We supply handling units to a large builder of assembly machines, and its next machine swings a small gripper arm between two positions. We need a pneumatic rotary vane actuator with mounts for position switches.

1. It swings 90 degrees, +4/0, between built-in stops, and gives 3.4 N m net at 0.5 MPa.
2. It runs on filtered air at 0.15 to 1.0 MPa, holds 1.5 MPa on test, and works indoors at 5 to 60 °C.
3. A stroke takes between 0.04 and 0.3 s. The stops absorb 0.02 J; heavier loads get outside stops.
4. The arm fits an 8 g7 shaft end with a 3 x 3 x 14 mm key, its tip 22 mm from the mounting face. The 3 kg payload loads it with 30 N sideways, up to 20 mm from that face, and with 25 N endwise.
5. The machine plate has a 16 mm locating hole and three M5 screws on a 43 mm circle, one in line with the air ports.
6. The air fittings need two M5 x 0.8 ports side by side, 14 mm apart and 26 mm behind the mounting face.
7. Neighbouring stations leave 55 mm across and 105 mm from shaft tip to rear end. The moving carriage allows 300 g.
8. The customer fits two magnetic switches, each held by an M3 screw. Both must shift at least 20 degrees either way from the ends of the stroke, with the unit in place.
9. We need 20,000 a year. The customer reviews us against rivals every year, so any unit must replace any other without resetting the machine's plate or arm.
10. We make small air components. Assembly is by hand, by general bench staff, so similar parts must not fit in each other's places.

---

**1. What the swing demands**

Three cases size the unit. At 0.5 MPa the shaft must give 3.4 N m after friction. At 1.0 MPa the structure carries about twice that. At 0.15 MPa the air must still beat the seals. I allow 0.35 N m for greased lips, an estimate.

**2. Two vanes, because the length is limited**

The 43 mm screw circle caps the bore at 33 mm (section 3). The hub is 10 mm.

- One vane: even if the chamber took all the spare length and grew to 42.5 mm, it would give 0.5 × 42.5 × (16.5² − 5²) / 2 = 2,630 N mm. That is too little before friction. At 1 MPa it would also push the shaft sideways.
- Two opposed vanes in a 30.5 mm chamber: 0.5 × 30.5 × (16.5² − 5²) = 3,770 N mm. The rounded chamber corners take 28, and friction leaves 3.39 N m. The side forces cancel.

I take two vanes. The price is four chambers, two fixed stoppers and a way to join opposite chambers.

**3. The 2.4 mm between bore and screws**

The housing splits 18 mm behind the mounting face. From the bore's radius of 16.5 mm to the edge of a screw hole at 18.9 mm I must fit:

- a lead-in for the seals, 0.35 mm
- a flat land that parts the chambers, 0.45 mm
- an O-ring groove, 1.2 mm
- the remaining wall, 0.4 mm

No larger bore fits, and neither does a centring spigot. So the joint is one flat plane, and two 3 mm dowels centre it. They stand 120 degrees apart, so the halves fit only one way.

At 1.5 MPa the air parts the halves with 1.5 × π/4 × 37² = 1,610 N. Three M5 screws at 2 N m give about 2 / (0.2 × 0.005) = 2,000 N each. A standard 8.5 mm head would stand 0.75 mm outside the 50 mm body, so the head is 7 mm. Its narrow seat then presses the casting at about 140 MPa, which rules out a higher torque.

The halves are die-cast aluminium A380, about 110 g together by estimate. Zinc, 2.5 times as dense, would add some 165 g and break the 300 g limit.

**4. Stoppers that are also walls**

Each stopper is a wedge between hub and bore, held by pegs in both end walls. At each end of the swing one vane lands on each stopper, so the stop puts little side load on the bearings. The stops stand 91 degrees apart, which leaves a degree for tolerance.

The worst load comes when the arm is blocked in mid-stroke: 1 × 11.5 × 30.5 = 351 N of air across a stopper, 175 N at each end.

- The upper stopper is PBT-GF30 and lies under the ports. It has 4.6 mm pegs and shallow scallops that let the air out of its hollow back.
- The lower one is stainless steel with 3 mm pegs and no scallops. Under the ports it would choke the air. The resin pegs don't enter its holes, but its own would drop into the 4.8 mm holes up there with 1.8 mm to spare. So they stand 2.2 mm closer together than those holes, and 0.7 mm further out.

**5. Air to four chambers**

Each port ends in a 2 mm throttle over the upper stopper's hollow back. Two 1.5 mm cross holes through the hub, at different heights, join opposite chambers. They open in the vanes' roots, where no stopper seal comes.

One chamber sweeps 5.9 cm³, or 35 cm³ of free air at 0.5 MPa. A 1.5 mm hole passes about 1.7 litres a second, so filling takes about 0.02 s.

**6. Shaft, bearings and shaft seals**

The shaft is 42CrMo4, forged in one piece with its vanes.

- Keyway: the round core left is 6.2 mm, so 7,500 / (π × 6.2³ / 16) = 160 MPa of shear at 1 MPa of air.
- Vane root: 30.5 × 11.5² / 2 = 2,020 N mm on a section 27.5 mm long and 2.4 mm thick gives 76 MPa. At the edges of the cross holes that cut into it, it can reach three times that, 230 MPa, against about 400 MPa lasting strength of the hardened steel.

Two ball bearings, 8 x 12 x 3.5, have their centres 42.1 mm apart. With 30 N at 20 mm, the front one carries 30 × (1 + 17.8 / 42.1) = 43 N. Shaft shoulders between the inner rings take the thrust, with 0.1 mm of end play. The outer rings pass it to the housing through their press fits, which get retaining compound.

O-ring, back-up ring and bearing enter each half from outside, where the worker sees them seat. The bearings have wide clearance (MC5), because the press fit closes their thin outer rings.

**7. Rubber that crosses a joint**

Nitrile is moulded onto the vanes, with two lips round each edge squeezed by 0.2 mm. Collars on the hub stop air from passing the vanes through the shaft hole. The two lead-ins form a vee at the joint, 0.35 mm deep. Each seal that crosses it carries a crest that fills it, otherwise air would pass there.

Three pads on each vane face are the bumpers, 129 mm² and 1.2 mm thick. At 1 MPa they see 3,740 / 11.75 / 129 = 2.5 MPa.

**8. Switches behind the body**

A switch block stands 7.5 mm off its seat. On the body's flank, even one block would make 50 + 7.5 = 57.5 mm, over the 55 mm allowed. So a 24 mm resin tube sits behind the body, and a magnet on the short shaft swings inside it.

Each block clamps to a nut in a ring slot between tube and end cover. One M3 screw frees it. It is 5 mm long, like the switch's own, because an 8 mm one would also enter the switch's insert and could press on the tube. So its head sits deep in the block, on 1 mm of resin backed by the covers' lips, and 2.5 mm of its thread is in the nut. The actuator itself has no cable; the switch leads stay outside the cover.

**Making 20,000 a year**

- Body halves: die-cast with draft and cored pockets, then turned, drilled, tapped and painted.
- Shaft: drop-forged, turned, milled, hardened and ground; the hub is polished for the stopper seals.
- Vane rubber and stopper seals: compression-moulded.
- Lower stopper: metal injection moulded and sintered dense, because pores would leak from supply to exhaust.
- Upper stopper, covers, lever and switch blocks: injection-moulded in PBT-GF30.
- Nuts: sintered and tapped. Body screws: cold-headed and thread-rolled. Back-up rings and bearing cover: stamped.
- Bought: bearings, O-rings, dowels, magnet, inserts and the other screws.

**Assembly and service**

1. Fit O-ring, back-up ring and bearing into each half; bond the front bearing cover.
2. Press the dowels into the rear half and lay in the joint O-ring.
3. Set the rear half in the assembly fixture. Grease and insert the shaft, whose flat enters the fixture one way only, then slide in the stoppers one at a time.
4. Slide on the front half. The dowels guide it about 4.5 mm before the pegs reach their seats.
5. Tighten the body screws, leak-test at 1.5 MPa both ways, check the end angles and the keyway's side, and oil the shaft ends.
6. Fit the magnet lever, main cover, nuts, end cover and switch blocks.

The switch unit comes off with ordinary screws. The body screws are locked, so a worn actuator is exchanged whole.

**Check against the brief**

1. Swing: 91 degrees with the pads just touching. The pegs' clearance can use up most of the spare degree, and 0.1 mm on a pad takes another half; at 1 MPa the pads give the other way. So 90 isn't shown: the stops must stand further apart; to be tested. Torque: 3.39 N m, just under 3.4, and it rests on the friction estimate. Friction must be measured before release; the chamber must also grow by a millimetre, which gives 0.12 N m more. At the start of a stroke, until air gets under the pads, they can take off up to 2 × 0.5 × 129 × 11.75 = 1,520 N mm, which leaves 1.9 N m. That can't last: a load of 3.39 N m would press the pads on the stoppers with the missing 1,520 N mm, or 1,520 / (2 × 129 × 11.75) = 0.5 MPa, and with less at their edges, so air at 0.5 MPa creeps in there. Rubber that sticks after a long rest could still hold the vanes back; the torque is to be tested at the start and in mid-stroke. If they stick, the pads need air grooves.
2. Air: 0.15 MPa leaves 1.12 − 0.35 = 0.77 N m. Holding 1.5 MPa: to be tested on every unit; the 0.45 mm land is the place to watch. Heat: the resin peg's root sees an estimated 31 MPa against about 34 MPa lasting strength at 60 °C. This is the thinnest strength margin, under a tenth on an estimate, so it doesn't prove the peg; uneven sharing between the pegs is to be worked out, and the peg to be tested.
3. Stroke time and 0.02 J: to be tested. At 0.04 s, if the arm arrives at twice its mean speed, that energy allows only 6.5e-6 kg m² of load. At 0.3 s it allows 3.6e-4 kg m², which is 3 kg only 11 mm from the axis, so a 3 kg arm will nearly always need outside stops.
4. Shaft end: met, 8 g7 with a 3 x 14 mm keyway, its tip at 22 mm. Shaft loads: bearing life to be tested. The steel is unplated, so its ends rely on oil against rust.
5. Plate: met, with a 16 h9 pilot and three M5 threads on 43 mm, one in line with the ports.
6. Ports: met, 14 mm apart and 26 mm behind the face, with 5 mm of full thread.
7. Space and mass: met, without the air fittings, at 50 mm wide and high, under 53 mm slantwise over the port pad's corner, and 93 mm long. A fitting on the pad is taller than the 2.5 mm left there when the unit stands midway, so the buyer must say whether that side is free. The 257 g, by estimate, leaves 43 g for switches and fittings; to be weighed.
8. Switches: met for the range of adjustment. The nuts meet at 44 degrees, so both blocks can move inward 23 degrees. Beside a neighbour a screwdriver has only 27.5 − 19.5 = 8 mm, so access is a second question to the buyer. Switching through the tube: to be tested.
9. Volume: tooled parts suit it; bench time is to be worked out. Exchange: the pilot centres each unit, but only the screws set its angle, within ±0.7 degree in 5.5 mm plate holes. The arm's end angles also vary with the rubber pads and with the pegs' 0.2 mm of clearance, about 1 degree; to be tested. So this stays open: the pegs need a closer fit, and front body and plate a locating pin, if the buyer agrees.
10. Hand assembly: not yet met. An 11.9 mm back-up ring also drops into the bearing cover's 13.5 mm seat; a bonding jig that takes only the cover must be added. The pegs' sizes and places keep each stopper to its own seat, and offset dowels protect the halves. Block and switch share one M3 screw, so there is no second length to mix up. The end cover has a 2.2 mm screw in a 2.5 mm hole. An M3 head, 5.6 mm wide, stays outside the 4.8 mm bore above that hole, and its 5 mm shank then ends 0.7 mm short of the tube. The shaft alone could go in half a turn out, so the assembly fixture accepts the flat on its short end one way only, and the angle test includes the keyway's side.

The fixture and the bonding jig aren't part of the model that follows; both must be ready before the first unit is assembled.

design.py (build123d, millimetres) builds the pieces and their assembly, and ends with product, the parts list, where each made piece names the folder of its shop programs. Its other words: bodies: what moves as one, the first standing still; joins: how the copies of a body hold; joints: a tree, each at 0 in the pose drawn; holds_by: the pair that keeps a setting, or hand, or load; stops: copies that meet at the end of a range; order: each copy with the way it comes from, and how far; show: about six seconds of the product at work; stands: false if it is held, hung or bolted down; mounted: what a wall, door or bench holds; in_place: wound, tied or threaded where it sits; yearly: how many are made in a year; spec: the ratings, loads, sizes and flows of such a product; drives: what moves each axis; tools: tool points with their payload.

FILE: design.py
"""Double-vane pneumatic rotary actuator, size 30, 90 degrees, with switch unit.

Along the actuator's axis, z counts from the mounting face toward the rear, and +y points to the port pad.
Angles count round that axis from the pad, toward port A.
"""
import math

from build123d import *


# Drafts and broken edges
body_draft, core_draft, mould_draft = 1.1, 3, 0.6
seam, edge, lead, cast_r, mould_r = 0.15, 0.4, 0.3, 0.6, 0.5

# Body
body_d, body_len, split = 50, 40, 18
grip, notch_w, notch_r = 34.5, 8.5, 0.8  # floor, width and rounded mouth of the screw pockets
pad_w, pad_from, pad_face, pad_lean, pad_r = 24, 14, 25, 10, 0.6
port_gap, port_z, throttle_d = 14, 26, 2  # ports M5 x 0.8
port_thread, port_depth = 6.6, 7.8  # 5 of full thread above the tap's lead, for a fitting's 4 mm stud
pilot_d, pilot_h, pilot_fit = 16, 5, 0.02  # mounting pilot 16 h9
rear_boss_h = 2
bolt_circle, rear_thread = 43, 12  # PCD 43, six holes M5 x 0.8
mount_angles, screw_angles = (0, 120, 240), (60, 180, 300)
coring_angles = (30, 90, 150, 210, 270, 330)  # pockets that keep the cast wall even
coring_w, coring_span, coring_depth = 3.8, 26, 11
rear_coring_span, rear_coring_depth = 14, 6
port_coring_angle, port_coring_span = 41, 4  # shorter beside the ports
dowel_coring_angle, dowel_coring_span = 13, 1  # one on each side of a dowel
dish_in, dish_out, dish_depth = 19, 31, 2  # ring recess in the rear face

# Chamber and the joint of the halves
swing, overtravel = 90, 1  # 90 +4/0: the stops stand a degree wider, so that no tolerance shortens it
bore_d, hub_d, chamber_from, chamber_to, corner_r = 33, 10, 3.5, 34, 2
bore_lead, bore_lead_len = 0.35, 1.3  # 15 degree lead-in of each half, wider than the seals that enter it
crest_h = bore_lead  # every seal rises to the bottom of the vee that the two lead-ins form, and keeps its squeeze there
joint_ring_d, joint_cord = 34.5, 1  # O-ring between the halves
joint_groove_d, joint_groove_w, joint_groove_depth = 35.8, 1.2, 0.8  # behind the land that closes the bore
dowel_d, dowel_len, dowel_seat, dowel_angles = 3, 12, 6, (90, 210)  # they centre the halves, which fit one way only
dowel_press, dowel_fit, dowel_room = 0.02, 0.03, 7  # tight in the rear half, sliding in the front one
ream_stock, chip_room = 0.2, 0.6

# Shaft seals and bearings, which go into each half from outside
land_d, shaft_hole_d = 9, 9.2
shaft_ring_d, shaft_cord, gland_d, gland_len = 8.6, 1.2, 11, 1.6  # the O-rings pass keyway and flat without touching
backup_od, backup_id, backup_t = 11.9, 9.3, 0.76
bearing_od, bearing_w, bearing_inner, bearing_outer = 12, 3.5, 9, 11  # MR128ZZ, 8 x 12 x 3.5
seat_press, end_play = 0.015, 0.1  # seats 12 N7
lid_od, lid_id, lid_fit = 13.4, 8.4, 0.1  # the cover that closes the pilot's face, cut from the back-up rings' gauge

# Vane shaft
shaft_d, shaft_fit, long_end, tip_chamfer = 8, 0.012, 22, 0.5  # ends 8 g7, which slide into the bearings
short_end, flat_len, flat_depth = 13, 8, 1
key_w, key_len, key_depth, key_from = 3, 14, 1.8, 2  # keyway for a DIN 6885 key 3 x 3 x 14
centre_d, relief_d, relief_w, land_lead = 2.4, 7.6, 0.8, 0.7  # ground between centres
blade_t, blade_r, blade_gap, root_r = 2.4, 15, 1.5, 0.76  # steel core of the vanes
collar_d, collar_w, collar_reach = 8.2, 0.8, 0.7  # grooves for the rubber collars, across each end wall's plane
passage_d, passage_angle, passage_zs = 1.5, 18, (12, 24)  # each joins two opposite chambers, from root to root
vane_t, bare_r, bare_len = 4, 7.8, 23  # over the rubber, which leaves the roots bare for the mould to shut on
lip_squeeze, lip_h, lip_at, lip_land, lip_foot = 0.2, 0.5, 1, 0.3, 1.2
bumper_t, bumper_from, bumper_len, end_bumper_len, bumper_gap = 4.8, 8.5, 11, 4.5, 3.5  # air gets in between them at the stop

# Stoppers and their seals
stopper_play, nose_y, groove_w, corner_relief = 0.15, 5.3, 2, 1.5
spine_w, back_pocket_w, back_pocket_pitch, back_pocket_y, metal_wall = 4.4, 7, 8.6, 9, 2.5
window_w, window_depth, window_r = 7, 0.9, 2.5  # the ports' way over the resin stopper's flanks, which run on whole as its flanges
seal_w, seal_h, seal_squeeze, seal_land, seal_lip = 1.6, 2.3, 0.25, 0.4, 1
resin_peg_d, metal_peg_d, peg_h = 4.6, 3, 1.6
resin_peg_x, resin_peg_y, metal_peg_x, metal_peg_y = 4.1, 11.3, 3, 12  # the thin steel pegs stand where they miss the resin pegs' wide holes
peg_relief = 0.15  # off the outer side of each resin peg, so that it bears toward the seal, where its root is stronger
peg_fit, peg_hole_depth = 0.2, 1.6
gate_x, gate_from = 8.4, 12  # a flat on one corner, on which the gate's vestige stands clear of bore and vane

# Screws
m5, m5_pitch, m5_core, m5_clear, m5_mouth = 5, 0.8, 4.2, 5.2, 5.3
m3, m3_pitch, m3_core, m3_clear, m3_head_d, m3_head_h = 3, 0.5, 2.5, 3.3, 5.6, 2.4
body_head_d, body_head_h, cover_head_d, cover_head_h = 7, 4.6, 7, 3.1
body_screw_len, body_screw_thread, body_socket, body_socket_depth = 24.5, 12, 4, 2.5
cover_screw_len, block_screw_len, switch_screw_len, set_screw_len = 16, 5, 5, 6  # block and switch take the same screw
end_screw_d, end_screw_len, end_head_d, end_head_h, end_screw_pilot, end_screw_clear = 2.2, 9.5, 4, 1.6, 1.8, 2.5  # too thin a hole for M3
insert_d, insert_len, insert_hole = 4, 4, 4.5  # heat-set insert M3 for the switch screw

# Covers of the switch unit; their heights count from the body's rear face
flange_t, wall, pocket_w = 5.5, 1.8, 10
tab_w, tab_h, tab_hole_d = 7.8, body_len - grip, 5.3  # the tabs stand on the floors of their pockets
tube_d, tube_len, tube_wall = 24, 22.4, 1.5
slot_w, neck_d = 3.6, 13.4
cap_d, band_from, unit_len = 24.8, 28.6, 31
teeth, tooth_depth, tooth_len, tooth_gap = 120, 0.45, 1.2, 0.4
track_depth, rib_t = 2.3, 1.2
well_d, well_depth, boss_d, boss_len = 10, 3, 6, 8.5
cap_fit, cap_seat, cap_bore = 0.2, 1.3, 4.8  # the bore keeps out the head of an M3 screw

# Switch blocks and magnet lever
block_angles = (64, 64 + swing)
block_w, block_foot, block_waist, block_r, block_gap = 10, 8, 16.5, 19.5, 0.3
step_x, step_to, switch_screw_z, counterbore_d = 17.8, 14, 10, 6
counterbore_x, block_core_w, block_core_from, block_core_to = 12.8, 3.4, 13.5, 19.8
nut_w, nut_wing_x = 7, 8.6
nut_len, nut_x, nut_foot = 7.6, 7.2, 5
lever_d, lever_fit, lever_cap = 12.5, 0.2, 1.5
lever_w, lever_r, lever_len, set_screw_z = 6.4, 9.7, 13, 3.5
magnet_d, magnet_t, magnet_play, magnet_x, magnet_z = 4, 3, 0.2, 6.4, 9.7

# Sizes that follow
bolt_r, bore_r, hub_r = bolt_circle / 2, bore_d / 2, hub_d / 2
chamber_len, chamber_mid = chamber_to - chamber_from, (chamber_from + chamber_to) / 2
front_bearing_z, rear_bearing_z = backup_t + lead - pilot_h, body_len + rear_boss_h - lead - bearing_w
front_floor, rear_floor = front_bearing_z + bearing_w + backup_t, rear_bearing_z - backup_t
front_shoulder, rear_shoulder = front_bearing_z + bearing_w + end_play / 2, rear_bearing_z - end_play / 2
shaft_from, shaft_to = -long_end, body_len + short_end
blade_from, blade_to = chamber_from + blade_gap, chamber_to - blade_gap
stopper_len, groove_depth = chamber_len - 2 * stopper_play, seal_h - seal_squeeze
roll_d = m5 - 0.65 * m5_pitch
lip_r = round(tube_d / 2 - (tube_len - flange_t) * math.tan(math.radians(mould_draft)), 2)
track_r, slot_z = lip_r - tube_wall, tube_len + slot_w / 2
cap_from, neck_to = tube_len + slot_w, tube_len + slot_w + track_depth
well_z = neck_to - well_depth
lever_z, flat_x = shaft_to - flat_len, shaft_d / 2 - flat_depth
travel = swing + overtravel
vane_angle = 90 + travel / 2  # it rests at the end of port A's stroke
torque_per_mpa = (chamber_len * (bore_r**2 - hub_r**2) - (4 - math.pi) * corner_r**2 * bore_r) / 1000  # N m, both vanes less their corners
seal_friction = 0.35  # N m, an estimate for greased lips


def slope(angle):
    return math.tan(math.radians(angle))


def polar(r, angle):
    return (-r * math.sin(math.radians(angle)), r * math.cos(math.radians(angle)))


def skin_r(z):
    """Radius of the cast skin, which falls away from the joint."""
    return body_d / 2 - abs(z - split) * slope(body_draft)


# Two sizes in different places, so that neither stopper fits in the other's seat
peg_seats = {round(d + peg_fit, 1): [(x, y), (-x, y)] for d, x, y in ((resin_peg_d, resin_peg_x, resin_peg_y), (metal_peg_d, metal_peg_x, -metal_peg_y))}
dowels = [polar(bolt_r, angle) for angle in dowel_angles]
dowel_corings = [(dowel_coring_span, angle + side * dowel_coring_angle) for angle in dowel_angles for side in (1, -1)]
front_corings = [(coring_span, angle) for angle in coring_angles if angle not in dowel_angles] + dowel_corings
rear_corings = [(span, angle) for span, angle in front_corings if angle in coring_angles[1:-1]] + dowel_corings
rear_corings += [(port_coring_span, side * port_coring_angle) for side in (1, -1)]


def outline(points, plane=Plane.XZ):
    """A closed outline. On the default plane its points are (radius, z); a third number rounds that corner."""
    with BuildSketch(plane) as sketch:
        with BuildLine():
            Polyline(*[p[:2] for p in points], close=True)
        make_face()
        for u, v, radius in [p for p in points if len(p) == 3]:
            fillet(sketch.vertices().sort_by_distance((u, v, 0))[0], radius)
    return sketch.sketch


def slab(plane, width, height, radius=0, at=(0, 0)):
    with BuildSketch(plane) as sketch:
        with Locations(at):
            if radius:
                RectangleRounded(width, height, radius)
            else:
                Rectangle(width, height)
    return sketch.sketch


def u_shape(z, width, angle):
    """A U about a hole of the bolt circle, open to the rim."""
    with BuildSketch(Plane.XY.offset(z)) as sketch:
        with Locations(polar(bolt_r + width / 2, angle)):
            SlotCenterToCenter(width, width, rotation=angle + 90)
    return sketch.sketch


def kidney(z, width, span, angle=0):
    """A curved slot on the bolt circle."""
    with BuildSketch(Plane.XY.offset(z)) as sketch:
        SlotArc(Edge.make_circle(bolt_r, start_angle=angle + 90 - span / 2, end_angle=angle + 90 + span / 2), width)
    return sketch.sketch


def coring(mouth, depth, span, angle):
    """A drafted pocket between two screw holes; a negative depth runs toward the front."""
    with BuildPart() as pocket:
        extrude(kidney(mouth, coring_w, span, angle), depth, taper=core_draft)
        fillet(pocket.edges().group_by(Axis.Z)[-1 if depth > 0 else 0], cast_r)
    return pocket.part


def notch(angle):
    """The pocket of a screw head or a tab in the rear face."""
    with BuildPart() as pocket:
        depth = body_len - grip
        extrude(u_shape(body_len, notch_w + depth * slope(core_draft), angle), -depth, taper=core_draft)
        fillet(pocket.edges().group_by(Axis.Z)[0], cast_r)
        extrude(u_shape(body_len, 2 * notch_w, angle), 1)
        fillet(pocket.faces().filter_by(Plane.XY).sort_by(Axis.Z)[1].inner_wires()[0].edges(), notch_r)
    return pocket.part


def pad_section(z, inset=0):
    top, deep = pad_face - inset, 5
    half = pad_w / 2 - inset - abs(z - split) * slope(mould_draft)
    foot = half + deep * slope(pad_lean)
    return outline([(-foot, top - deep), (foot, top - deep), (half, top, pad_r), (-half, top, pad_r)], Plane.XY.offset(z))


def pad(end):
    """One half's share of the port pad: a broken edge at the joint, and a rounded one at its end."""
    with BuildPart() as share:
        broken = seam * 2 / 3
        loft([pad_section(split, broken), pad_section(split + math.copysign(broken, end - split)), pad_section(end)], ruled=True)
        rim = share.edges().group_by(Axis.Z)[-1 if end > split else 0]
        fillet(rim.sort_by(Axis.Y)[1:], edge)
    return share.part


def chamber(wall_z):
    """(radius, z) from the joint face to the shaft hole: lead-in, bore, end wall and the cone on which a collar seals."""
    way, hole = math.copysign(1, wall_z - split), shaft_hole_d / 2
    return [(bore_r + bore_lead, split), (bore_r, split + way * bore_lead_len), (bore_r, wall_z, corner_r), (hub_r, wall_z), (hole, wall_z + way * (hub_r - hole))]


def bearing_room(floor):
    """(radius, z) from the shaft hole outward: O-ring gland, and the seat of back-up ring and bearing, each with its lead-in."""
    way, gland, seat = math.copysign(1, floor - split), gland_d / 2, (bearing_od - seat_press) / 2
    mouth = backup_t + bearing_w
    steps = [(shaft_hole_d / 2, -gland_len), (gland, -gland_len), (gland, -edge), (gland + seam, 0), (seat, 0), (seat, mouth), (seat + lead, mouth + lead)]
    return [(r, floor + way * out) for r, out in steps]


def lid_seat():
    r = (lid_od + lid_fit) / 2
    return [(r, backup_t - pilot_h), (r, seam - pilot_h), (r + seam, -pilot_h)]


def front_pilot():
    r = (pilot_d - pilot_fit) / 2
    return [(r - lead, -pilot_h), (r, lead - pilot_h), (r, 0)]


def blind_hole(d, depth, drill=0):
    """A hole from z = 0 down, with a lead-in and a flat floor; under a reamed one, its drill has gone on."""
    with BuildPart() as hole:
        end = depth + chip_room
        floor = [(drill / 2, -depth), (drill / 2, -end), (0, -end - drill / 2 / slope(59))] if drill else [(0, -depth)]
        revolve(outline([(0, seam), (d / 2 + lead + seam, seam), (d / 2, -lead), (d / 2, -depth), *floor]), Axis.Z)
    return hole.part


def locating_holes(wall_z, d, depth):
    """The seats of the stoppers' pegs in an end wall, and of the dowels in the joint face."""
    facing = (0, 0, 0) if wall_z < split else (180, 0, 0)
    with BuildPart() as holes:
        for seat_d, spots in peg_seats.items():
            with Locations(*[Location((*at, wall_z), facing) for at in spots]):
                add(blind_hole(seat_d, peg_hole_depth))
        with Locations(*[Location((*at, split), facing) for at in dowels]):
            add(blind_hole(d, depth, dowel_d - ream_stock))
    return holes.part


def make_front_body():
    """The mounting half. Its joint face is one plane from the bore to the rim."""
    with BuildPart() as body:
        skin = [(skin_r(edge) - edge, 0), (skin_r(edge), edge), (skin_r(split - seam), split - seam), (body_d / 2 - seam, split)]
        revolve(outline([*front_pilot(), *skin, *chamber(chamber_from), *bearing_room(front_floor), *lid_seat()]), Axis.Z)
        add(pad(pad_from))
        for span, angle in front_corings:
            add(coring(split, -coring_depth, span, angle), mode=Mode.SUBTRACT)
        for face in (Plane.XY.reverse(), Plane.XY.offset(split)):
            with Locations(face):
                with PolarLocations(bolt_r, 6, 90):
                    CounterSinkHole(m5 / 2, m5_mouth / 2, split, 90)
        add(locating_holes(chamber_from, dowel_d + dowel_fit, dowel_room), mode=Mode.SUBTRACT)
    return body.part


def make_rear_body():
    """The ported half. The screws clamp the land round its bore, which parts the chambers; the O-ring behind it seals to the outside."""
    with BuildPart() as body:
        top, floor, lean = body_len + rear_boss_h, body_len - dish_depth, dish_depth * slope(2 * core_draft)
        skin = [(body_d / 2 - seam, split), (skin_r(split + seam), split + seam), (skin_r(body_len), body_len, cast_r)]
        dish = [(dish_out / 2, body_len), (dish_out / 2 - lean, floor, 2 * cast_r), (dish_in / 2 + lean, floor, 2 * cast_r), (dish_in / 2, body_len)]
        boss = [(pilot_d / 2, body_len, cast_r), (pilot_d / 2 - rear_boss_h * slope(core_draft), top, edge)]
        revolve(outline([*skin, *dish, *boss, *bearing_room(rear_floor)[::-1], *chamber(chamber_to)[::-1]]), Axis.Z)
        with BuildSketch(Plane.XY.offset(split)):
            Circle((joint_groove_d + joint_groove_w) / 2)
            Circle((joint_groove_d - joint_groove_w) / 2, mode=Mode.SUBTRACT)
        extrude(amount=joint_groove_depth, mode=Mode.SUBTRACT)
        add(pad(grip))
        for span, angle in rear_corings:
            add(coring(split, coring_depth, span, angle), mode=Mode.SUBTRACT)
        for angle in coring_angles:
            add(coring(body_len, -rear_coring_depth, rear_coring_span, angle), mode=Mode.SUBTRACT)
        # Screw pockets, open to the rim
        for angle in mount_angles + screw_angles:
            add(notch(angle), mode=Mode.SUBTRACT)
        with Locations(*[(*polar(bolt_r, angle), grip) for angle in screw_angles]):
            Hole(m5_clear / 2, grip - split)
        # Mounting holes: an M4 screw passes through, and the cover screws use their rear thread
        with Locations(*[(*polar(bolt_r, angle), grip) for angle in mount_angles]):
            CounterBoreHole(m5_core / 2, m5 / 2, rear_thread, grip - split)
        add(locating_holes(chamber_to, dowel_d - dowel_press, dowel_seat), mode=Mode.SUBTRACT)
        # Ports A and B, each with a fixed throttle in its floor
        cone, through = port_depth + (m5_core - throttle_d) / 2 / slope(59), pad_face - bore_r + 4
        port = [(0, 0), (m5_mouth / 2, 0), (m5 / 2, (m5_mouth - m5) / 2), (m5 / 2, port_thread), (m5_core / 2, port_thread), (m5_core / 2, port_depth),
                (throttle_d / 2, cone), (throttle_d / 2, through), (0, through)]
        for x in (-port_gap / 2, port_gap / 2):
            plane = Plane((x, pad_face, port_z), x_dir=(1, 0, 0), z_dir=(0, 0, -1))
            revolve(outline(port, plane), Axis(plane.origin, (0, 1, 0)), mode=Mode.SUBTRACT)
    return body.part


def shaft_end(tip, shoulder, wall_z):
    """(radius, z) from a tip of the shaft to the hub: journal, bearing shoulder, the O-ring's lead-in and land, and the collar's groove."""
    way, end, land = math.copysign(1, shoulder - tip), (shaft_d - shaft_fit) / 2, land_d / 2
    relief, groove_from, groove_to = shoulder - way * relief_w, wall_z - way * collar_reach, wall_z + way * collar_w
    return [(0, tip + way * centre_d / 2), (centre_d / 2, tip), (end - tip_chamfer, tip), (end, tip + way * tip_chamfer), (end, relief),
            (relief_d / 2, relief), (relief_d / 2, shoulder), (shaft_ring_d / 2, shoulder), (land, shoulder + way * land_lead),
            (land, groove_from), (collar_d / 2, groove_from), (collar_d / 2, groove_to), (hub_r, groove_to)]


def vane_section():
    with BuildSketch(Plane.XY.offset(blade_from)) as vanes:
        Rectangle(bore_d, blade_t)
        Circle(blade_r, mode=Mode.INTERSECT)
        Circle(hub_r)
        fillet([v for v in vanes.vertices() if abs(v.X) < hub_r and abs(abs(v.Y) - blade_t / 2) < 0.01], root_r)
    return vanes.sketch


def make_vane_shaft():
    """The vanes lie along x; keyway and flat face +x. The stopper seals run on the polished hub."""
    with BuildPart() as shaft:
        revolve(outline([*shaft_end(shaft_from, front_shoulder, chamber_from), *shaft_end(shaft_to, rear_shoulder, chamber_to)[::-1]]), Axis.Z)
        extrude(vane_section(), blade_to - blade_from)
        # The mouths lie in the vanes' roots, where no stopper seal comes
        for z, side in zip(passage_zs, (1, -1)):
            with Locations(Location((0, 0, z), (0, 0, side * passage_angle))):
                Cylinder(passage_d / 2, 2 * bare_r, rotation=(0, 90, 0), mode=Mode.SUBTRACT)
        with BuildSketch(Plane.YZ.offset(shaft_d / 2 - key_depth)):
            with Locations((0, shaft_from + key_from + key_len / 2)):
                SlotOverall(key_len, key_w, rotation=90)
        extrude(amount=key_depth, mode=Mode.SUBTRACT)
        with Locations((flat_x, 0, lever_z)):
            Box(flat_depth + 1, shaft_d, flat_len, align=(Align.MIN, Align.CENTER, Align.MIN), mode=Mode.SUBTRACT)
    return shaft.part


def vane_line(y, proud):
    """The chamber's section beside the axis, grown by proud."""
    tip, start, end = math.sqrt(bore_r**2 - y**2) + proud, chamber_from - proud, chamber_to + proud
    half = [(tip, start, corner_r + proud), (tip, split - bore_lead_len), (tip + crest_h, split), (tip, split + bore_lead_len), (tip, end, corner_r + proud)]
    return outline(half + [(-x, *rest) for x, *rest in half[::-1]], Plane.XZ.offset(y))


def make_vane_rubber():
    """One moulding: on each vane a skin, two lips round its three edges and three bumpers a side; and a collar at each end of the hub."""
    with BuildPart() as rubber:
        root = lip_squeeze - lip_h
        half = [(lip_at - lip_foot / 2, root), (lip_at - lip_land / 2, lip_squeeze), (lip_at + lip_land / 2, lip_squeeze),
                (lip_at + lip_foot / 2, root), (vane_t / 2, root - 0.1)]
        loft([vane_line(y, proud) for y, proud in [(-y, proud) for y, proud in half[::-1]] + half], ruled=True)
        with Locations((0, 0, chamber_mid)):
            Cylinder(hub_r, body_len, mode=Mode.SUBTRACT)
        extrude(slab(Plane.XZ, 2 * bare_r, bare_len, 1, (0, chamber_mid)), vane_t, both=True, mode=Mode.SUBTRACT)
        # Bumpers, all over the steel
        with BuildSketch(Plane.XZ):
            with Locations(*[(side * (bumper_from + blade_r) / 2, chamber_mid) for side in (1, -1)]):
                RectangleRounded(blade_r - bumper_from, bumper_len, mould_r)
                with GridLocations(0, bumper_len + 2 * bumper_gap + end_bumper_len, 1, 2):
                    RectangleRounded(blade_r - bumper_from, end_bumper_len, mould_r)
        extrude(amount=bumper_t / 2, both=True)
        # Each collar lies flush in the hub and presses into the cone of its end wall, so that no air passes the vanes through the shaft hole
        for wall_z, way in ((chamber_from, 1), (chamber_to, -1)):
            collar = [(collar_d / 2, -collar_reach), (land_d / 2, -collar_reach), (hub_r, -lip_squeeze), (hub_r, collar_w), (collar_d / 2, collar_w)]
            revolve(outline([(r, wall_z + way * rise) for r, rise in collar]), Axis.Z)
        add(make_vane_shaft(), mode=Mode.SUBTRACT)
    return rubber.part


def seal_line(x, proud):
    """The section between hub, end walls and bore, grown by proud; z = 0 is its middle. The crest meets the joint whichever end leads."""
    near, far, end, joint = hub_r - proud, bore_r + proud, chamber_len / 2 + proud, chamber_mid - split
    half = [(near, end), (far, end, corner_r + proud), (far, joint + bore_lead_len), (far + crest_h, joint)]
    return outline(half + [(y, -z, *radius) for y, z, *radius in half[::-1]], Plane.YZ.offset(x))


def groove_floor():
    """The web of a stopper, which its seal goes round."""
    return slab(Plane.YZ, bore_r - hub_r - 2 * groove_depth, chamber_len - 2 * groove_depth, lead, ((hub_r + bore_r) / 2, 0))


def flanks(offset):
    """The wedge between the two vanes' end positions, that far from their middle planes."""
    apex = offset / math.cos(math.radians(travel / 2))
    top = apex + bore_r * slope(travel / 2)
    return outline([(0, apex), (bore_r, top), (-bore_r, top)], Plane.XY)


def back_pockets(flank_t, rib):
    """They keep a stopper's walls even."""
    with BuildPart() as pockets:
        with BuildSketch(Plane.XZ.offset(-bore_r)):
            with GridLocations(spine_w + back_pocket_w, back_pocket_pitch, 2, 3):
                RectangleRounded(back_pocket_w, back_pocket_pitch - rib, mould_r)
        extrude(amount=bore_r - back_pocket_y, taper=1)
        extrude(flanks(bumper_t / 2 + flank_t), chamber_len, both=True, mode=Mode.INTERSECT)
    return pockets.part


def stopper_sector(peg_d, peg_x, peg_y, flank_t, rib, relief=0):
    """The shape of both stoppers: at each end of the stroke a vane lands on each, so the bearings take no side load from it.
    It points along +y, and fits either way round; z = 0 is the middle of the chamber."""
    with BuildPart() as sector:
        back, end = bore_r - stopper_play, stopper_len / 2
        with BuildSketch() as section:
            add(flanks(bumper_t / 2))
            Circle(back, mode=Mode.INTERSECT)
            Rectangle(bore_d, 2 * nose_y, mode=Mode.SUBTRACT)
            fillet([v for v in section.vertices() if abs(v.X) > 1], mould_r)
        extrude(amount=end, both=True)
        # The ends clear the chamber's round corners, and are drafted from the pegs
        room = [(0, end + 1), (back - corner_relief - 1, end + 1), (back + 1, end - corner_relief - 1)]
        revolve(outline(room + [(r, -z) for r, z in room[::-1]]), Axis.Z, mode=Mode.INTERSECT)
        ends = [(y, end - abs(y - peg_y) * slope(mould_draft)) for y in (hub_r, peg_y, bore_r)]
        extrude(outline(ends + [(y, -z) for y, z in ends[::-1]], Plane.YZ), bore_r, both=True, mode=Mode.INTERSECT)
        # Groove for the seal
        Box(groove_w, 2 * bore_r, chamber_len, mode=Mode.SUBTRACT)
        extrude(groove_floor(), groove_w / 2, both=True)
        add(back_pockets(flank_t, rib), mode=Mode.SUBTRACT)
        # Pegs, whose round roots lie within the lead-ins of their seats
        with BuildPart(mode=Mode.PRIVATE) as peg:
            r, foot = peg_d / 2, end - peg_d * slope(mould_draft)
            revolve(outline([(0, foot - seam), (r + edge, foot - seam), (r + edge, foot), (r, foot, lead), (r, end + peg_h - lead), (r - lead, end + peg_h), (0, end + peg_h)]), Axis.Z)
            if relief:
                add(Pos(-relief, 0, 0) * peg.part, mode=Mode.INTERSECT)
        with Locations(*[Location((x, peg_y, 0), (turn, 0, facing)) for x, facing in ((peg_x, 0), (-peg_x, 180)) for turn in (0, 180)]):
            add(peg.part)
        # Flat for the gate
        with Locations((gate_x, 0, gate_from)):
            Box(bore_r, bore_r, end, align=Align.MIN, mode=Mode.SUBTRACT)
    return sector.part


def make_metal_stopper():
    """It lies opposite the ports. Metal-moulded, so that it has no open pores: it is the wall between supply and exhaust."""
    with BuildPart() as stopper:
        add(stopper_sector(metal_peg_d, metal_peg_x, metal_peg_y, metal_wall, metal_wall))
    return stopper.part


def windows():
    """A shallow scallop in the edge of each flank lets the air out of the pocket under a port's throttle."""
    with BuildPart() as scallops:
        floor, out = bore_r - stopper_play - window_depth, 2 * bore_r
        with BuildSketch(Plane.XZ):
            with Locations(*[((floor + out) / 2, side * back_pocket_pitch) for side in (1, -1)]):
                RectangleRounded(out - floor, window_w, window_r)
        revolve(axis=Axis.Z, revolution_arc=180)
        Box(spine_w + back_pocket_w, 2 * out, chamber_len, mode=Mode.SUBTRACT)
    return scallops.part


def make_resin_stopper():
    """It lies under the ports."""
    with BuildPart() as stopper:
        add(stopper_sector(resin_peg_d, resin_peg_x, resin_peg_y, wall, rib_t, peg_relief))
        add(windows(), mode=Mode.SUBTRACT)
    return stopper.part


def make_stopper_seal():
    """A loop that presses on bore, hub and both end walls."""
    with BuildPart() as seal:
        rows = [(-seal_w / 2, seal_lip), (-seal_land / 2, 0), (seal_land / 2, 0), (seal_w / 2, seal_lip)]
        loft([seal_line(x, seal_squeeze - inset) for x, inset in rows], ruled=True)
        extrude(groove_floor(), seal_w, both=True, mode=Mode.SUBTRACT)
    return seal.part


def washer(outside, inside):
    with BuildPart() as ring:
        with BuildSketch():
            Circle(outside / 2)
            Circle(inside / 2, mode=Mode.SUBTRACT)
        extrude(amount=backup_t)
    return ring.part


def make_backup_ring():
    """It stands on the floor of the bearing's seat, and bears on the outer ring only."""
    return washer(backup_od, backup_id)


def make_bearing_cover():
    """It closes the pilot's face round the shaft, and stands clear of the bearing."""
    return washer(lid_od, lid_id)


def make_body_screw():
    """M5 cap screw whose small head stays inside the body's diameter."""
    with BuildPart() as screw:
        head, tip, run_out = body_head_d / 2, -body_screw_len, body_screw_thread - body_screw_len
        revolve(outline([(0, tip), (m5 / 2 - 0.6, tip), (m5 / 2, tip + 0.6), (m5 / 2, run_out), (roll_d / 2, run_out), (roll_d / 2, -0.2), (roll_d / 2 + 0.2, 0),
                         (head - 0.15, 0), (head, 0.15), (head, body_head_h - lead), (head - lead, body_head_h), (0, body_head_h)]), Axis.Z)
        with BuildSketch(Plane.XY.offset(body_head_h)):
            RegularPolygon(body_socket / 2, 6, major_radius=False)
        extrude(amount=-body_socket_depth, mode=Mode.SUBTRACT)
    return screw.part


def flange_coring():
    # The hollow side of the flange, between rim, tube, screw pockets and three ribs
    with BuildPart() as pockets:
        with BuildSketch():
            Circle(body_d / 2 - tube_wall)
            Circle(tube_d / 2, mode=Mode.SUBTRACT)
            for angle in mount_angles:
                add(u_shape(0, pocket_w + 2 * rib_t, angle), mode=Mode.SUBTRACT)
            with PolarLocations(body_d / 3, 3, screw_angles[0] + 90):
                Rectangle(body_d / 2, rib_t, mode=Mode.SUBTRACT)
            offset(amount=-2 * mould_r)
            offset(amount=2 * mould_r)
        extrude(amount=flange_t - wall, taper=1)
        fillet(pockets.edges().group_by(Axis.Z)[-1], mould_r)
    return pockets.part


def make_main_cover():
    """Flange, tube and neck; z = 0 lies on the body's rear face."""
    with BuildPart() as cover:
        lean, rim, roof = slope(mould_draft), body_d / 2, flange_t - wall
        # Flange, with a tab and a pocket at each screw
        Cylinder(rim + 1, flange_t, align=(Align.CENTER, Align.CENTER, Align.MIN))
        for angle in mount_angles:
            rows = [(0, tab_w + tab_h * lean), (edge - tab_h, tab_w - tab_h * lean), (-tab_h, tab_w - 2 * edge)]
            loft([u_shape(z, width, angle) for z, width in rows], ruled=True)
            extrude(u_shape(flange_t, pocket_w, angle), -roof, taper=mould_draft, mode=Mode.SUBTRACT)
        revolve(outline([(0, -tab_h), (rim - (wall + tab_h) * lean, -tab_h), (rim, wall), (rim - roof * lean, flange_t), (0, flange_t)]), Axis.Z, mode=Mode.INTERSECT)
        with Locations(*[(*polar(bolt_r, angle), -tab_h) for angle in mount_angles]):
            Cone(tab_hole_d / 2 + (tab_h + wall) * lean, tab_hole_d / 2, tab_h + wall, align=(Align.CENTER, Align.CENTER, Align.MIN), mode=Mode.SUBTRACT)
        add(flange_coring(), mode=Mode.SUBTRACT)
        # Tube, the track for the holding blocks, and the neck with the end cover's well
        track, neck = tube_len - track_depth, neck_d / 2
        tube = [(0, flange_t - 1), (tube_d / 2 + 1, flange_t - 1), (tube_d / 2 + 1, flange_t), (tube_d / 2, flange_t, lead), (lip_r, tube_len), (track_r, tube_len)]
        stem = [(track_r, track, edge), (neck + (neck_to - track) * lean, track, mould_r), (neck, neck_to)]
        well = [(well_d / 2 + lead, neck_to), (well_d / 2, neck_to - lead), (well_d / 2, well_z, lead), (0, well_z)]
        revolve(outline(tube + stem + well), Axis.Z)
        # Room for the magnet lever, and the boss of the end cover's screw
        bore, under, hollow, boss_end = tube_d / 2 - tube_wall, track - tube_wall, neck - tube_wall, well_z - boss_len
        room = [(0, 0), (bore, 0), (bore - under * lean, under, mould_r), (hollow + 0.1, under), (hollow, well_z - tube_wall, mould_r)]
        boss = [(boss_d / 2 + 0.1, well_z - tube_wall, mould_r), (boss_d / 2, boss_end), (end_screw_pilot / 2, boss_end),
                (end_screw_pilot / 2 + boss_len * lean, well_z - edge), (end_screw_d / 2 + 0.1, well_z), (0, well_z)]
        revolve(outline(room + boss), Axis.Z, mode=Mode.SUBTRACT)
    return cover.part


def make_end_cover():
    """A cup whose lip faces the tube across the ring slot; its heights are those of the main cover."""
    with BuildPart() as cap:
        rim, spigot, seat = cap_d / 2, (well_d - cap_fit) / 2, well_z + cap_seat
        inside = [(end_screw_clear / 2, well_z), (spigot - lead, well_z), (spigot, well_z + lead), (spigot, neck_to, lead), (track_r, neck_to, edge), (track_r, cap_from)]
        outside = [(lip_r, cap_from), (lip_r, band_from), (rim, band_from), (rim - 0.05, unit_len)]
        counterbore = [(cap_bore / 2 + 0.05, unit_len), (cap_bore / 2, seat, lead), (end_screw_clear / 2, seat)]
        revolve(outline(inside + outside + counterbore), Axis.Z)
        # Serrated rim
        with BuildPart(mode=Mode.PRIVATE) as gap:
            with BuildSketch(Plane.YZ.offset(rim - tooth_len)):
                with Locations((0, unit_len)):
                    Polygon((-tooth_gap / 2, 0), (-tooth_gap / 4, -tooth_depth), (tooth_gap / 4, -tooth_depth), (tooth_gap / 2, 0), align=None)
            extrude(amount=2 * tooth_len)
        with PolarLocations(0, teeth):
            add(gap.part, mode=Mode.SUBTRACT)
    return cap.part


def make_switch_block():
    """It lies on the tube, outward along +x; its heights are those of the main cover."""
    with BuildPart() as block:
        start, base = flange_t + block_gap, math.sqrt(lip_r**2 - (block_foot / 2) ** 2) - 0.5
        length, middle = unit_len - start, (0, (start + unit_len) / 2)
        rows = [(base, block_foot - 0.4), (block_waist, block_w), (block_r + 0.5, block_w - 0.15)]
        loft([slab(Plane.YZ.offset(x), width, length - 2 * abs(x - block_waist) * slope(1), at=middle) for x, width in rows], ruled=True)
        # Round back, and the saddle that bears on tube and end cover
        clear = cap_d / 2 + 0.2
        revolve(outline([(tube_d / 2 + 0.1, flange_t), (block_r, flange_t), (block_r, unit_len + 1), (clear, unit_len + 1), (clear, band_from - 0.2), (lip_r, band_from - 0.2), (lip_r, tube_len)]),
                Axis.Z, mode=Mode.INTERSECT)
        # Step for the lug of a switch
        with Locations((step_x, 0, step_to)):
            Box(block_w, 2 * block_w, step_to, align=(Align.MIN, Align.CENTER, Align.MAX), mode=Mode.SUBTRACT)
        with Locations(Plane.YZ.offset(block_r)):
            with Locations((0, switch_screw_z)):
                CounterBoreHole(m3_clear / 2, insert_d / 2, block_r - step_x + insert_hole, block_r - base)
            with Locations((0, slot_z)):
                CounterBoreHole(m3_clear / 2, counterbore_d / 2, block_r - counterbore_x, block_r - base)
        core = slab(Plane.YZ.offset(base), block_core_w, block_core_to - block_core_from, 0.8, (0, (block_core_from + block_core_to) / 2))
        extrude(core, block_waist - base, taper=1, mode=Mode.SUBTRACT)
    return block.part


def make_holding_block():
    """A nut that slides behind the lips of the ring slot, outward along +x; its outer face has the track's radius."""
    with BuildPart() as nut:
        half = [(nut_x, nut_foot / 2), (nut_wing_x, nut_w / 2), (track_r + 1, nut_w / 2)]
        with BuildSketch() as section:
            Polygon(*half[::-1], *[(x, -y) for x, y in half], align=None)
            Circle(track_r, mode=Mode.INTERSECT)
            fillet([v for v in section.vertices() if abs(v.Y) > 1], lead)
        extrude(amount=nut_len / 2, both=True)
        with Locations(Plane.YZ.offset(track_r)):
            Hole(m3 / 2, track_r - nut_x)
    return nut.part


def make_magnet_lever():
    """Its hub covers the flat of the short shaft and stops on the shaft's end; the arm points along +x."""
    with BuildPart() as lever:
        hub_len, back = flat_len + lever_cap, magnet_x - wall
        with BuildSketch():
            Circle(lever_d / 2)
        extrude(amount=hub_len, taper=mould_draft)
        with BuildSketch():
            with Locations((back, 0)):
                Rectangle(lever_r, lever_w, align=(Align.MIN, Align.CENTER))
            Circle(lever_r, mode=Mode.INTERSECT)
        extrude(amount=lever_len, taper=mould_draft)
        with BuildSketch():
            Circle((shaft_d + lever_fit) / 2)
            with Locations((flat_x + lever_fit / 2, 0)):
                Rectangle(shaft_d, shaft_d, align=(Align.MIN, Align.CENTER), mode=Mode.SUBTRACT)
        extrude(amount=flat_len, mode=Mode.SUBTRACT)
        chamfer(lever.faces().sort_by(Axis.Z)[0].inner_wires()[0].edges(), lead)
        with Locations(Plane.YZ.offset(lever_r)):
            with Locations((0, set_screw_z)):
                Hole(m3 / 2, lever_r - flat_x)
            with Locations((0, magnet_z)):
                Hole((magnet_d + magnet_play) / 2, lever_r - magnet_x)
    return lever.part


# Bought parts
def ring(inside, outside, width, corner):
    with BuildPart() as part:
        with BuildSketch(Plane.XZ) as section:
            with Locations(((inside + outside) / 4, width / 2)):
                Rectangle((outside - inside) / 2, width)
            chamfer(section.vertices(), corner)
        revolve(axis=Axis.Z)
    return part.part


def make_bearing_inner_ring():
    return ring(shaft_d, bearing_inner, bearing_w, 0.1)


def make_bearing_outer_ring():
    with BuildPart() as part:
        add(ring(bearing_outer, bearing_od, bearing_w, 0.1))
        with Locations((0, 0, lead)):
            add(ring(bearing_inner + 0.1, bearing_outer + 0.5, bearing_w - 2 * lead, 0.1))
    return part.part


def o_ring(bore, cord):
    with BuildPart() as part:
        Torus((bore + cord) / 2, cord / 2)
    return part.part


def make_shaft_o_ring():
    return o_ring(shaft_ring_d, shaft_cord)


def make_joint_o_ring():
    return o_ring(joint_ring_d, joint_cord)


def pin(d, length, corner):
    with BuildPart() as part:
        Cylinder(d / 2, length, align=(Align.CENTER, Align.CENTER, Align.MIN))
        chamfer(part.edges().filter_by(GeomType.CIRCLE), corner)
    return part.part


def make_insert():
    with BuildPart() as insert:
        with BuildSketch():
            Circle(insert_d / 2)
            Circle(m3 / 2, mode=Mode.SUBTRACT)
        extrude(amount=-insert_len)
    return insert.part


def make_dowel():
    return pin(dowel_d, dowel_len, lead)


def make_magnet():
    return pin(magnet_d, magnet_t, 0.15)


def pan_screw(d, length, head_d, head_h, point=0):
    """Pan head with a cross recess; point is the length of a tapping screw's tip."""
    with BuildPart() as screw:
        tip = [(0.3, -length), (d / 2, point - length)] if point else [(0.38 * d, -length), (d / 2, 0.12 * d - length)]
        with BuildSketch(Plane.XZ):
            with BuildLine():
                Polyline((0.28 * head_d, head_h), (0, head_h), (0, -length), *tip, (d / 2, 0), (head_d / 2, 0), (head_d / 2, 0.42 * head_h))
                TangentArc((head_d / 2, 0.42 * head_h), (0.28 * head_d, head_h), tangent=(0, 1))
            make_face()
        revolve(axis=Axis.Z)
        wing = [(-0.27 * head_d, head_h), (-0.08 * head_d, 0.35 * head_h), (0.08 * head_d, 0.35 * head_h), (0.27 * head_d, head_h)]
        for plane in (Plane.XZ, Plane.YZ):
            extrude(outline(wing, plane), 0.065 * head_d, both=True, mode=Mode.SUBTRACT)
    return screw.part


def make_cover_screw():
    return pan_screw(m5, cover_screw_len, cover_head_d, cover_head_h)


def make_block_screw():
    return pan_screw(m3, block_screw_len, m3_head_d, m3_head_h)


def make_switch_screw():
    return pan_screw(m3, switch_screw_len, m3_head_d, m3_head_h)


def make_end_cover_screw():
    return pan_screw(end_screw_d, end_screw_len, end_head_d, end_head_h, point=2.3)


def make_set_screw():
    with BuildPart() as screw:
        Cylinder(m3 / 2, set_screw_len, align=(Align.CENTER, Align.CENTER, Align.MAX))
        chamfer(screw.edges().sort_by(Axis.Z)[0], 0.36)
        with BuildSketch():
            RegularPolygon(m3 / 4, 6, major_radius=False)
        extrude(amount=-2, mode=Mode.SUBTRACT)
    return screw.part

lying = Pos(0, 0, body_d / 2) * Rot(90, 0, 0)
rotor = lying * Rot(0, 0, 90 + vane_angle)
unit = lying * Pos(0, 0, body_len)
blocks = [unit * Rot(0, 0, 90 + angle) for angle in block_angles]
stoppers = [lying * Pos(0, 0, chamber_mid) * Rot(0, 0, angle) for angle in (0, 180)]
outward = Rot(0, 90, 0)

if __name__ == "__main__":
    inner, outer, backup, shaft_ring = make_bearing_inner_ring(), make_bearing_outer_ring(), make_backup_ring(), make_shaft_o_ring()
    seal, dowel, insert, body_screw, cover_screw = make_stopper_seal(), make_dowel(), make_insert(), make_body_screw(), make_cover_screw()
    block, nut, block_screw, switch_screw = make_switch_block(), make_holding_block(), make_block_screw(), make_switch_screw()
    assembly = Compound(children=[
        lying * make_front_body(),  # Front body-1
        lying * make_rear_body(),  # Rear body-1
        rotor * make_vane_shaft(),  # Vane shaft-1
        rotor * make_vane_rubber(),  # Vane rubber-1
        stoppers[0] * make_resin_stopper(),  # Resin stopper-1
        stoppers[1] * make_metal_stopper(),  # Metal stopper-1
        *[place * seal for place in stoppers],  # Stopper seal
        *[lying * Pos(x, y, split + dowel_seat - dowel_len) * dowel for x, y in dowels],  # Dowel
        *[lying * Pos(0, 0, z) * outer for z in (front_bearing_z, rear_bearing_z)],  # Bearing outer ring
        *[lying * Pos(0, 0, z) * inner for z in (front_bearing_z, rear_bearing_z)],  # Bearing inner ring
        *[lying * Pos(0, 0, z) * backup for z in (front_floor - backup_t, rear_floor)],  # Back-up ring
        lying * Pos(0, 0, -pilot_h) * make_bearing_cover(),  # Bearing cover-1
        *[lying * Pos(0, 0, z) * shaft_ring for z in (front_floor + gland_len / 2, rear_floor - gland_len / 2)],  # Shaft O-ring
        lying * Pos(0, 0, split + joint_groove_depth / 2) * make_joint_o_ring(),  # Joint O-ring-1
        *[lying * Pos(*polar(bolt_r, angle), grip) * body_screw for angle in screw_angles],  # Body screw
        rotor * Pos(0, 0, lever_z) * make_magnet_lever(),  # Magnet lever-1
        rotor * Pos(magnet_x, 0, lever_z + magnet_z) * outward * make_magnet(),  # Magnet-1
        rotor * Pos(flat_x + set_screw_len, 0, lever_z + set_screw_z) * outward * make_set_screw(),  # Set screw-1
        unit * make_main_cover(),  # Main cover-1
        *[unit * Pos(*polar(bolt_r, angle), wall) * cover_screw for angle in mount_angles],  # Cover screw
        unit * make_end_cover(),  # End cover-1
        unit * Pos(0, 0, well_z + cap_seat) * make_end_cover_screw(),  # End cover screw-1
        *[place * Pos(0, 0, slot_z) * nut for place in blocks],  # Holding block
        *[place * block for place in blocks],  # Switch block
        *[place * Pos(step_x, 0, switch_screw_z) * outward * insert for place in blocks],  # Insert
        *[place * Pos(counterbore_x, 0, slot_z) * outward * block_screw for place in blocks],  # Block screw
        *[place * Pos(step_x, 0, switch_screw_z) * outward * switch_screw for place in blocks],  # Switch screw
    ])


def point(place, x=0, y=0, z=0):
    return [round(v, 3) for v in (place * Pos(x, y, z)).position]


def radial(angle):
    x, y = polar(1, angle)
    return [round(x, 5), 0, round(y, 5)]


def thread(male, d, pitch, start, end):
    return {"male": male, "d": d, "pitch": pitch, "from": list(start), "to": list(end)}


def bearing_steps(n, way):
    """From outside into one half; the bearing is pressed by its outer ring, until it stands on the back-up ring."""
    return [{"put": [f"Shaft O-ring-{n}"], "from": way, "travel": 12, "grease": f"{grease}, on the ring"}, {"put": [f"Back-up ring-{n}"], "from": way, "travel": 12},
            {"put": [f"Bearing outer ring-{n}", f"Bearing inner ring-{n}"], "from": way, "travel": 12}]


front, rear, centre = [0, 1, 0], [0, -1, 0], point(lying)
resin, silver = "#9aa5a2 plastic", "#b9bfc7 paint"
bearing_name = "ball bearing MR128ZZ 8x12x3.5, radial clearance MC5"  # the wider clearance, because the press fit closes the thin outer ring
grease, stop_joules = "lithium-soap grease NLGI 2", 0.02
stopper_groups, stopper_slide = [("stop", "Metal stopper-1", 2, 180), ("divider", "Resin stopper-1", 1, 0)], chamber_to + peg_h + 1 - split
apart = block_angles[1] - block_angles[0]
closest = 2 * math.degrees(math.atan(nut_w / 2 / nut_wing_x)) - 0.4  # where the holding blocks' rounded wings meet
rated, peak = (round(mpa * torque_per_mpa - seal_friction, 1) for mpa in (0.5, 1))
near, far = round(apart - closest, 1), round(360 - apart - closest, 1)

# Supply: air at 0.15 to 1.0 MPa from an outside 5/2 valve. Port A (-x) turns the shaft clockwise, seen from the long end; port B returns it.
# There is no electric part: the two position switches are supplied loose, and the user screws them to the blocks.
product = {
    "name": "Double-vane pneumatic rotary actuator, size 30, 90 degrees, with switch unit",
    "yearly": 20000,
    "pieces": {
        "Front body": {"folder": "front_body", "material": "aluminium A380", "finish": silver,
                       "threads": [thread(False, m5, m5_pitch, (*polar(bolt_r, a), 0), (*polar(bolt_r, a), split)) for a in mount_angles + screw_angles]},
        "Rear body": {"folder": "rear_body", "material": "aluminium A380", "finish": silver},
        "Vane shaft": {"folder": "vane_shaft", "material": "alloy steel 42CrMo4", "finish": "steel"},
        "Vane rubber": {"folder": "vane_rubber", "material": "rubber NBR", "finish": "black rubber"},
        "Resin stopper": {"folder": "resin_stopper", "material": "PBT-GF30", "finish": "#e6e1d2 plastic"},
        "Metal stopper": {"folder": "metal_stopper", "material": "stainless steel 304", "finish": "stainless steel"},
        "Stopper seal": {"folder": "stopper_seal", "material": "rubber NBR", "finish": "black rubber"},
        "Back-up ring": {"folder": "backup_ring", "material": "stainless steel 304", "finish": "stainless steel"},
        "Bearing cover": {"folder": "bearing_cover", "material": "aluminium 5052-H32", "finish": "aluminium"},
        "Body screw": {"folder": "body_screw", "material": "alloy steel 42CrMo4", "finish": "zinc steel",
                       "threads": [thread(True, m5, m5_pitch, (0, 0, body_screw_thread - body_screw_len), (0, 0, -body_screw_len))]},
        "Magnet lever": {"folder": "magnet_lever", "material": "PBT-GF30", "finish": "black plastic"},
        "Main cover": {"folder": "main_cover", "material": "PBT-GF30", "finish": resin},
        "End cover": {"folder": "end_cover", "material": "PBT-GF30", "finish": resin},
        "Switch block": {"folder": "switch_block", "material": "PBT-GF30", "finish": resin},
        "Holding block": {"folder": "holding_block", "material": "sintered stainless steel", "finish": "stainless steel"},
        "Bearing outer ring": {"bought": bearing_name, "material": "bearing steel 100Cr6", "finish": "steel", "grams": 0.7},
        "Bearing inner ring": {"bought": bearing_name, "material": "bearing steel 100Cr6", "finish": "steel", "grams": 0.3},
        "Shaft O-ring": {"bought": f"ORING {shaft_ring_d}x{shaft_cord}", "material": "rubber NBR", "finish": "black rubber"},
        "Joint O-ring": {"bought": f"ORING {joint_ring_d}x{joint_cord}", "material": "rubber NBR", "finish": "black rubber"},
        "Dowel": {"bought": f"ISO2338 {dowel_d}x{dowel_len}", "finish": "stainless steel"},
        "Insert": {"bought": f"INSERT M3x{insert_len}"},
        "Magnet": {"bought": f"MAGNET {magnet_d}x{magnet_t}"},
        "Set screw": {"bought": f"ISO4026 M3x{set_screw_len}", "finish": "stainless steel"},
        "Cover screw": {"bought": f"small-head cross-recess machine screw M5x{cover_screw_len}, stainless", "material": "stainless steel 304", "finish": "stainless steel", "grams": 2.7,
                        "threads": [thread(True, m5, m5_pitch, (0, 0, 0), (0, 0, -cover_screw_len))]},
        "End cover screw": {"bought": f"TAPPING {end_screw_d}x{end_screw_len}", "finish": "stainless steel"},
        "Block screw": {"bought": f"ISO7045 M3x{block_screw_len}", "finish": "stainless steel"},
        "Switch screw": {"bought": f"ISO7045 M3x{switch_screw_len}", "finish": "stainless steel"},
    },
    "bodies": {
        "housing": ["Front body-1", "Rear body-1"],
        "shaft": ["Vane shaft-1", "Vane rubber-1", "Bearing inner ring-1", "Bearing inner ring-2", "Magnet lever-1", "Magnet-1", "Set screw-1"],
        **{f"switch mount {n}": [f"{name}-{n}" for name in ("Switch block", "Insert", "Holding block", "Block screw", "Switch screw")] for n in (1, 2)},
    },
    "joins": [
        ["Vane rubber-1", "Vane shaft-1", "overmould"],
        # With retaining compound: each holds over 500 N, against 25 N of thrust and 31 N of air on its O-ring
        ["Bearing outer ring-1", "Front body-1", "press"], ["Bearing outer ring-2", "Rear body-1", "press"],
        ["Bearing cover-1", "Front body-1", "glue"],
        *[[f"Dowel-{n}", "Rear body-1", "press"] for n in (1, 2)],
        ["Magnet-1", "Magnet lever-1", "glue"],
        *[[f"Insert-{n}", f"Switch block-{n}", "press"] for n in (1, 2)],  # knurled and melted in
    ],
    "joints": [
        {"name": "swing", "type": "hinge", "on": "housing", "moves": "shaft", "at": centre, "axis": front, "range": [0, travel]},
        # Each block screw pinches the lips of both covers between switch block and holding block
        {"name": "setting 1", "type": "hinge", "on": "housing", "moves": "switch mount 1", "at": point(unit, z=slot_z), "axis": front, "range": [-near, far],
         "holds_by": ["Holding block-1", "Main cover-1"]},
        {"name": "setting 2", "type": "hinge", "on": "housing", "moves": "switch mount 2", "at": point(unit, z=slot_z), "axis": front, "range": [-far, near],
         "holds_by": ["Holding block-2", "Main cover-1"]},
    ],
    "stops": [
        *[{"joint": "swing", "at": at, "between": ["Vane rubber-1", stopper]} for at in (0, travel) for stopper in ("Metal stopper-1", "Resin stopper-1")],
        *[{"joint": "setting 1", "at": at, "between": ["Holding block-1", "Holding block-2"]} for at in (-near, far)],
        *[{"joint": "setting 2", "at": at, "between": ["Holding block-2", "Holding block-1"]} for at in (-far, near)],
    ],
    # The actuator is its own motor. Rated at 0.5 MPa and peak at 1.0 MPa, less friction; the fastest stroke takes 0.04 s
    "drives": [{"joint": "swing", "by": ["Rear body-1", "Vane shaft-1"], "rated": rated, "peak": peak, "speed": swing / 0.04}],
    # The payload is the 30 N of radial load. The bumpers take 0.02 J: a load of 3.6e-4 kg m2 at a stroke of 0.3 s, or 6.5e-6 at 0.04 s; more needs an outside stop
    "tools": [{"on": "Vane shaft-1", "at": point(lying, z=shaft_from + key_from + key_len / 2), "payload_kg": 3, "most_joules": stop_joules}],
    "order": [
        *[{"group": group, "steps": [{"put": [stopper]}, {"put": [f"Stopper seal-{n}"], "from": radial(angle + 180), "travel": 15, "grease": f"{grease}, all over the seal"}]}
          for group, stopper, n, angle in stopper_groups],
        {"group": "vanes", "steps": [{"put": ["Vane shaft-1"]}, {"put": ["Vane rubber-1"], "in_place": "poured"}]},  # compression-moulded onto the shaft
        {"group": "front half", "steps": [{"put": ["Front body-1"]}, *bearing_steps(1, front), {"put": ["Bearing cover-1"], "from": front, "travel": 10}]},
        {"put": ["Rear body-1"]},
        *bearing_steps(2, rear),
        {"put": ["Dowel-1", "Dowel-2"], "from": front, "travel": 15},
        {"put": ["Joint O-ring-1"], "from": front, "travel": 10, "grease": f"{grease}, on the ring"},
        # The short end is in its bearing before the lips are squeezed; the assembly fixture accepts its flat one way only
        {"put": ["@vanes"], "from": front, "travel": 45, "grease": f"{grease}, 0.3 g on bore, end wall, hub, seal lands and collars, and between the lips"},
        # One at a time, each stopper is pressed on the free half of the hub and slid along it, until its pegs are in their seats
        *[{"put": [f"@{group}"], "path": [[0, stopper_slide, 0], [20 * v for v in radial(angle)]]} for group, _, _, angle in stopper_groups],
        # The long end guides it; the dowels clock it 4.5 mm before the pegs reach their seats
        {"put": ["@front half"], "from": front, "travel": 45, "grease": f"{grease}, 0.2 g on bore and end wall"},
        # 2 N m, with thread locker
        {"put": [f"Body screw-{n}" for n in (1, 2, 3)], "from": rear, "travel": 35,
         "then": "test for leaks at 1.5 MPa in both directions, check the end angles and the keyway's side, and coat both shaft ends, keyway and flat with rust-preventive oil"},
        {"group": "lever", "steps": [{"put": ["Magnet lever-1"]}, {"put": ["Magnet-1"], "from": radial(vane_angle), "travel": 8}]},
        {"put": ["@lever"], "from": rear, "travel": 15},
        {"put": ["Set screw-1"], "from": radial(vane_angle), "travel": 12},  # with a locking compound for plastics
        {"put": ["Main cover-1"], "from": rear, "travel": 30},
        {"put": [f"Cover screw-{n}" for n in (1, 2, 3)], "from": rear, "travel": 25},  # 0.5 N m, with a locking compound for plastics
        {"put": ["Holding block-1", "Holding block-2"], "from": rear, "travel": 15},
        {"put": ["End cover-1"], "from": rear, "travel": 10},
        {"put": ["End cover screw-1"], "from": rear, "travel": 18},
        *[{"group": f"block {n}", "steps": [{"put": [f"Switch block-{n}"]}, {"put": [f"Insert-{n}"], "from": radial(angle), "travel": 8}]} for n, angle in enumerate(block_angles, 1)],
        *[{"put": [name], "from": radial(angle), "travel": 15} for n, angle in enumerate(block_angles, 1) for name in (f"@block {n}", f"Block screw-{n}", f"Switch screw-{n}")],
    ],
    "show": [
        {"move": {"swing": travel}, "seconds": 1},
        {"move": {"setting 1": 25, "setting 2": 25}, "seconds": 0.8},
        {"move": {"setting 1": 0, "setting 2": 0}, "seconds": 0.8},
        {"move": {"swing": 0}, "seconds": 1},
        *[{"move": {"swing": at}, "seconds": 0.6} for at in (travel, 0, travel, 0)],
    ],
    "stands": False,
    "mounted": ["Front body-1"],
    "spec": {
        "grams": 257,  # an estimate: actuator 219, switch unit without switches 38
        "size": [body_d, long_end + body_len + unit_len, body_d],
        "mates": [["Front body-1", f"PCD {bolt_circle}"], ["Rear body-1", "M5"]],  # mounting holes and air ports
        "work": [{"drive": "swing", "by": "fluid", "out": "swing", "travel": travel, "newtons": 1000 * rated, "rated": 500 * torque_per_mpa}],
        "loads": [{"on": "Vane shaft-1", "newtons": 30, "way": [0, 0, -1], "at": point(lying, z=shaft_from + key_from)},
                  {"on": "Vane shaft-1", "newtons": 25, "way": rear, "at": point(lying, z=shaft_from)},
                  {"joint": "swing", "newton_metres": 8},
                  {"in": "Front body-1", "bar": 10}, {"in": "Rear body-1", "bar": 10}],
        # Each port feeds the chamber beside it and, through the hub, the one opposite
        "flows": [{"of": "air", "bar": 10, "bore": passage_d, "in": point(lying, side * port_gap / 2, pad_face - 1, port_z),
                   "out": point(lying, -side * 12, -4, chamber_mid), "open": {"swing": travel / 2}} for side in (-1, 1)],
    },
}
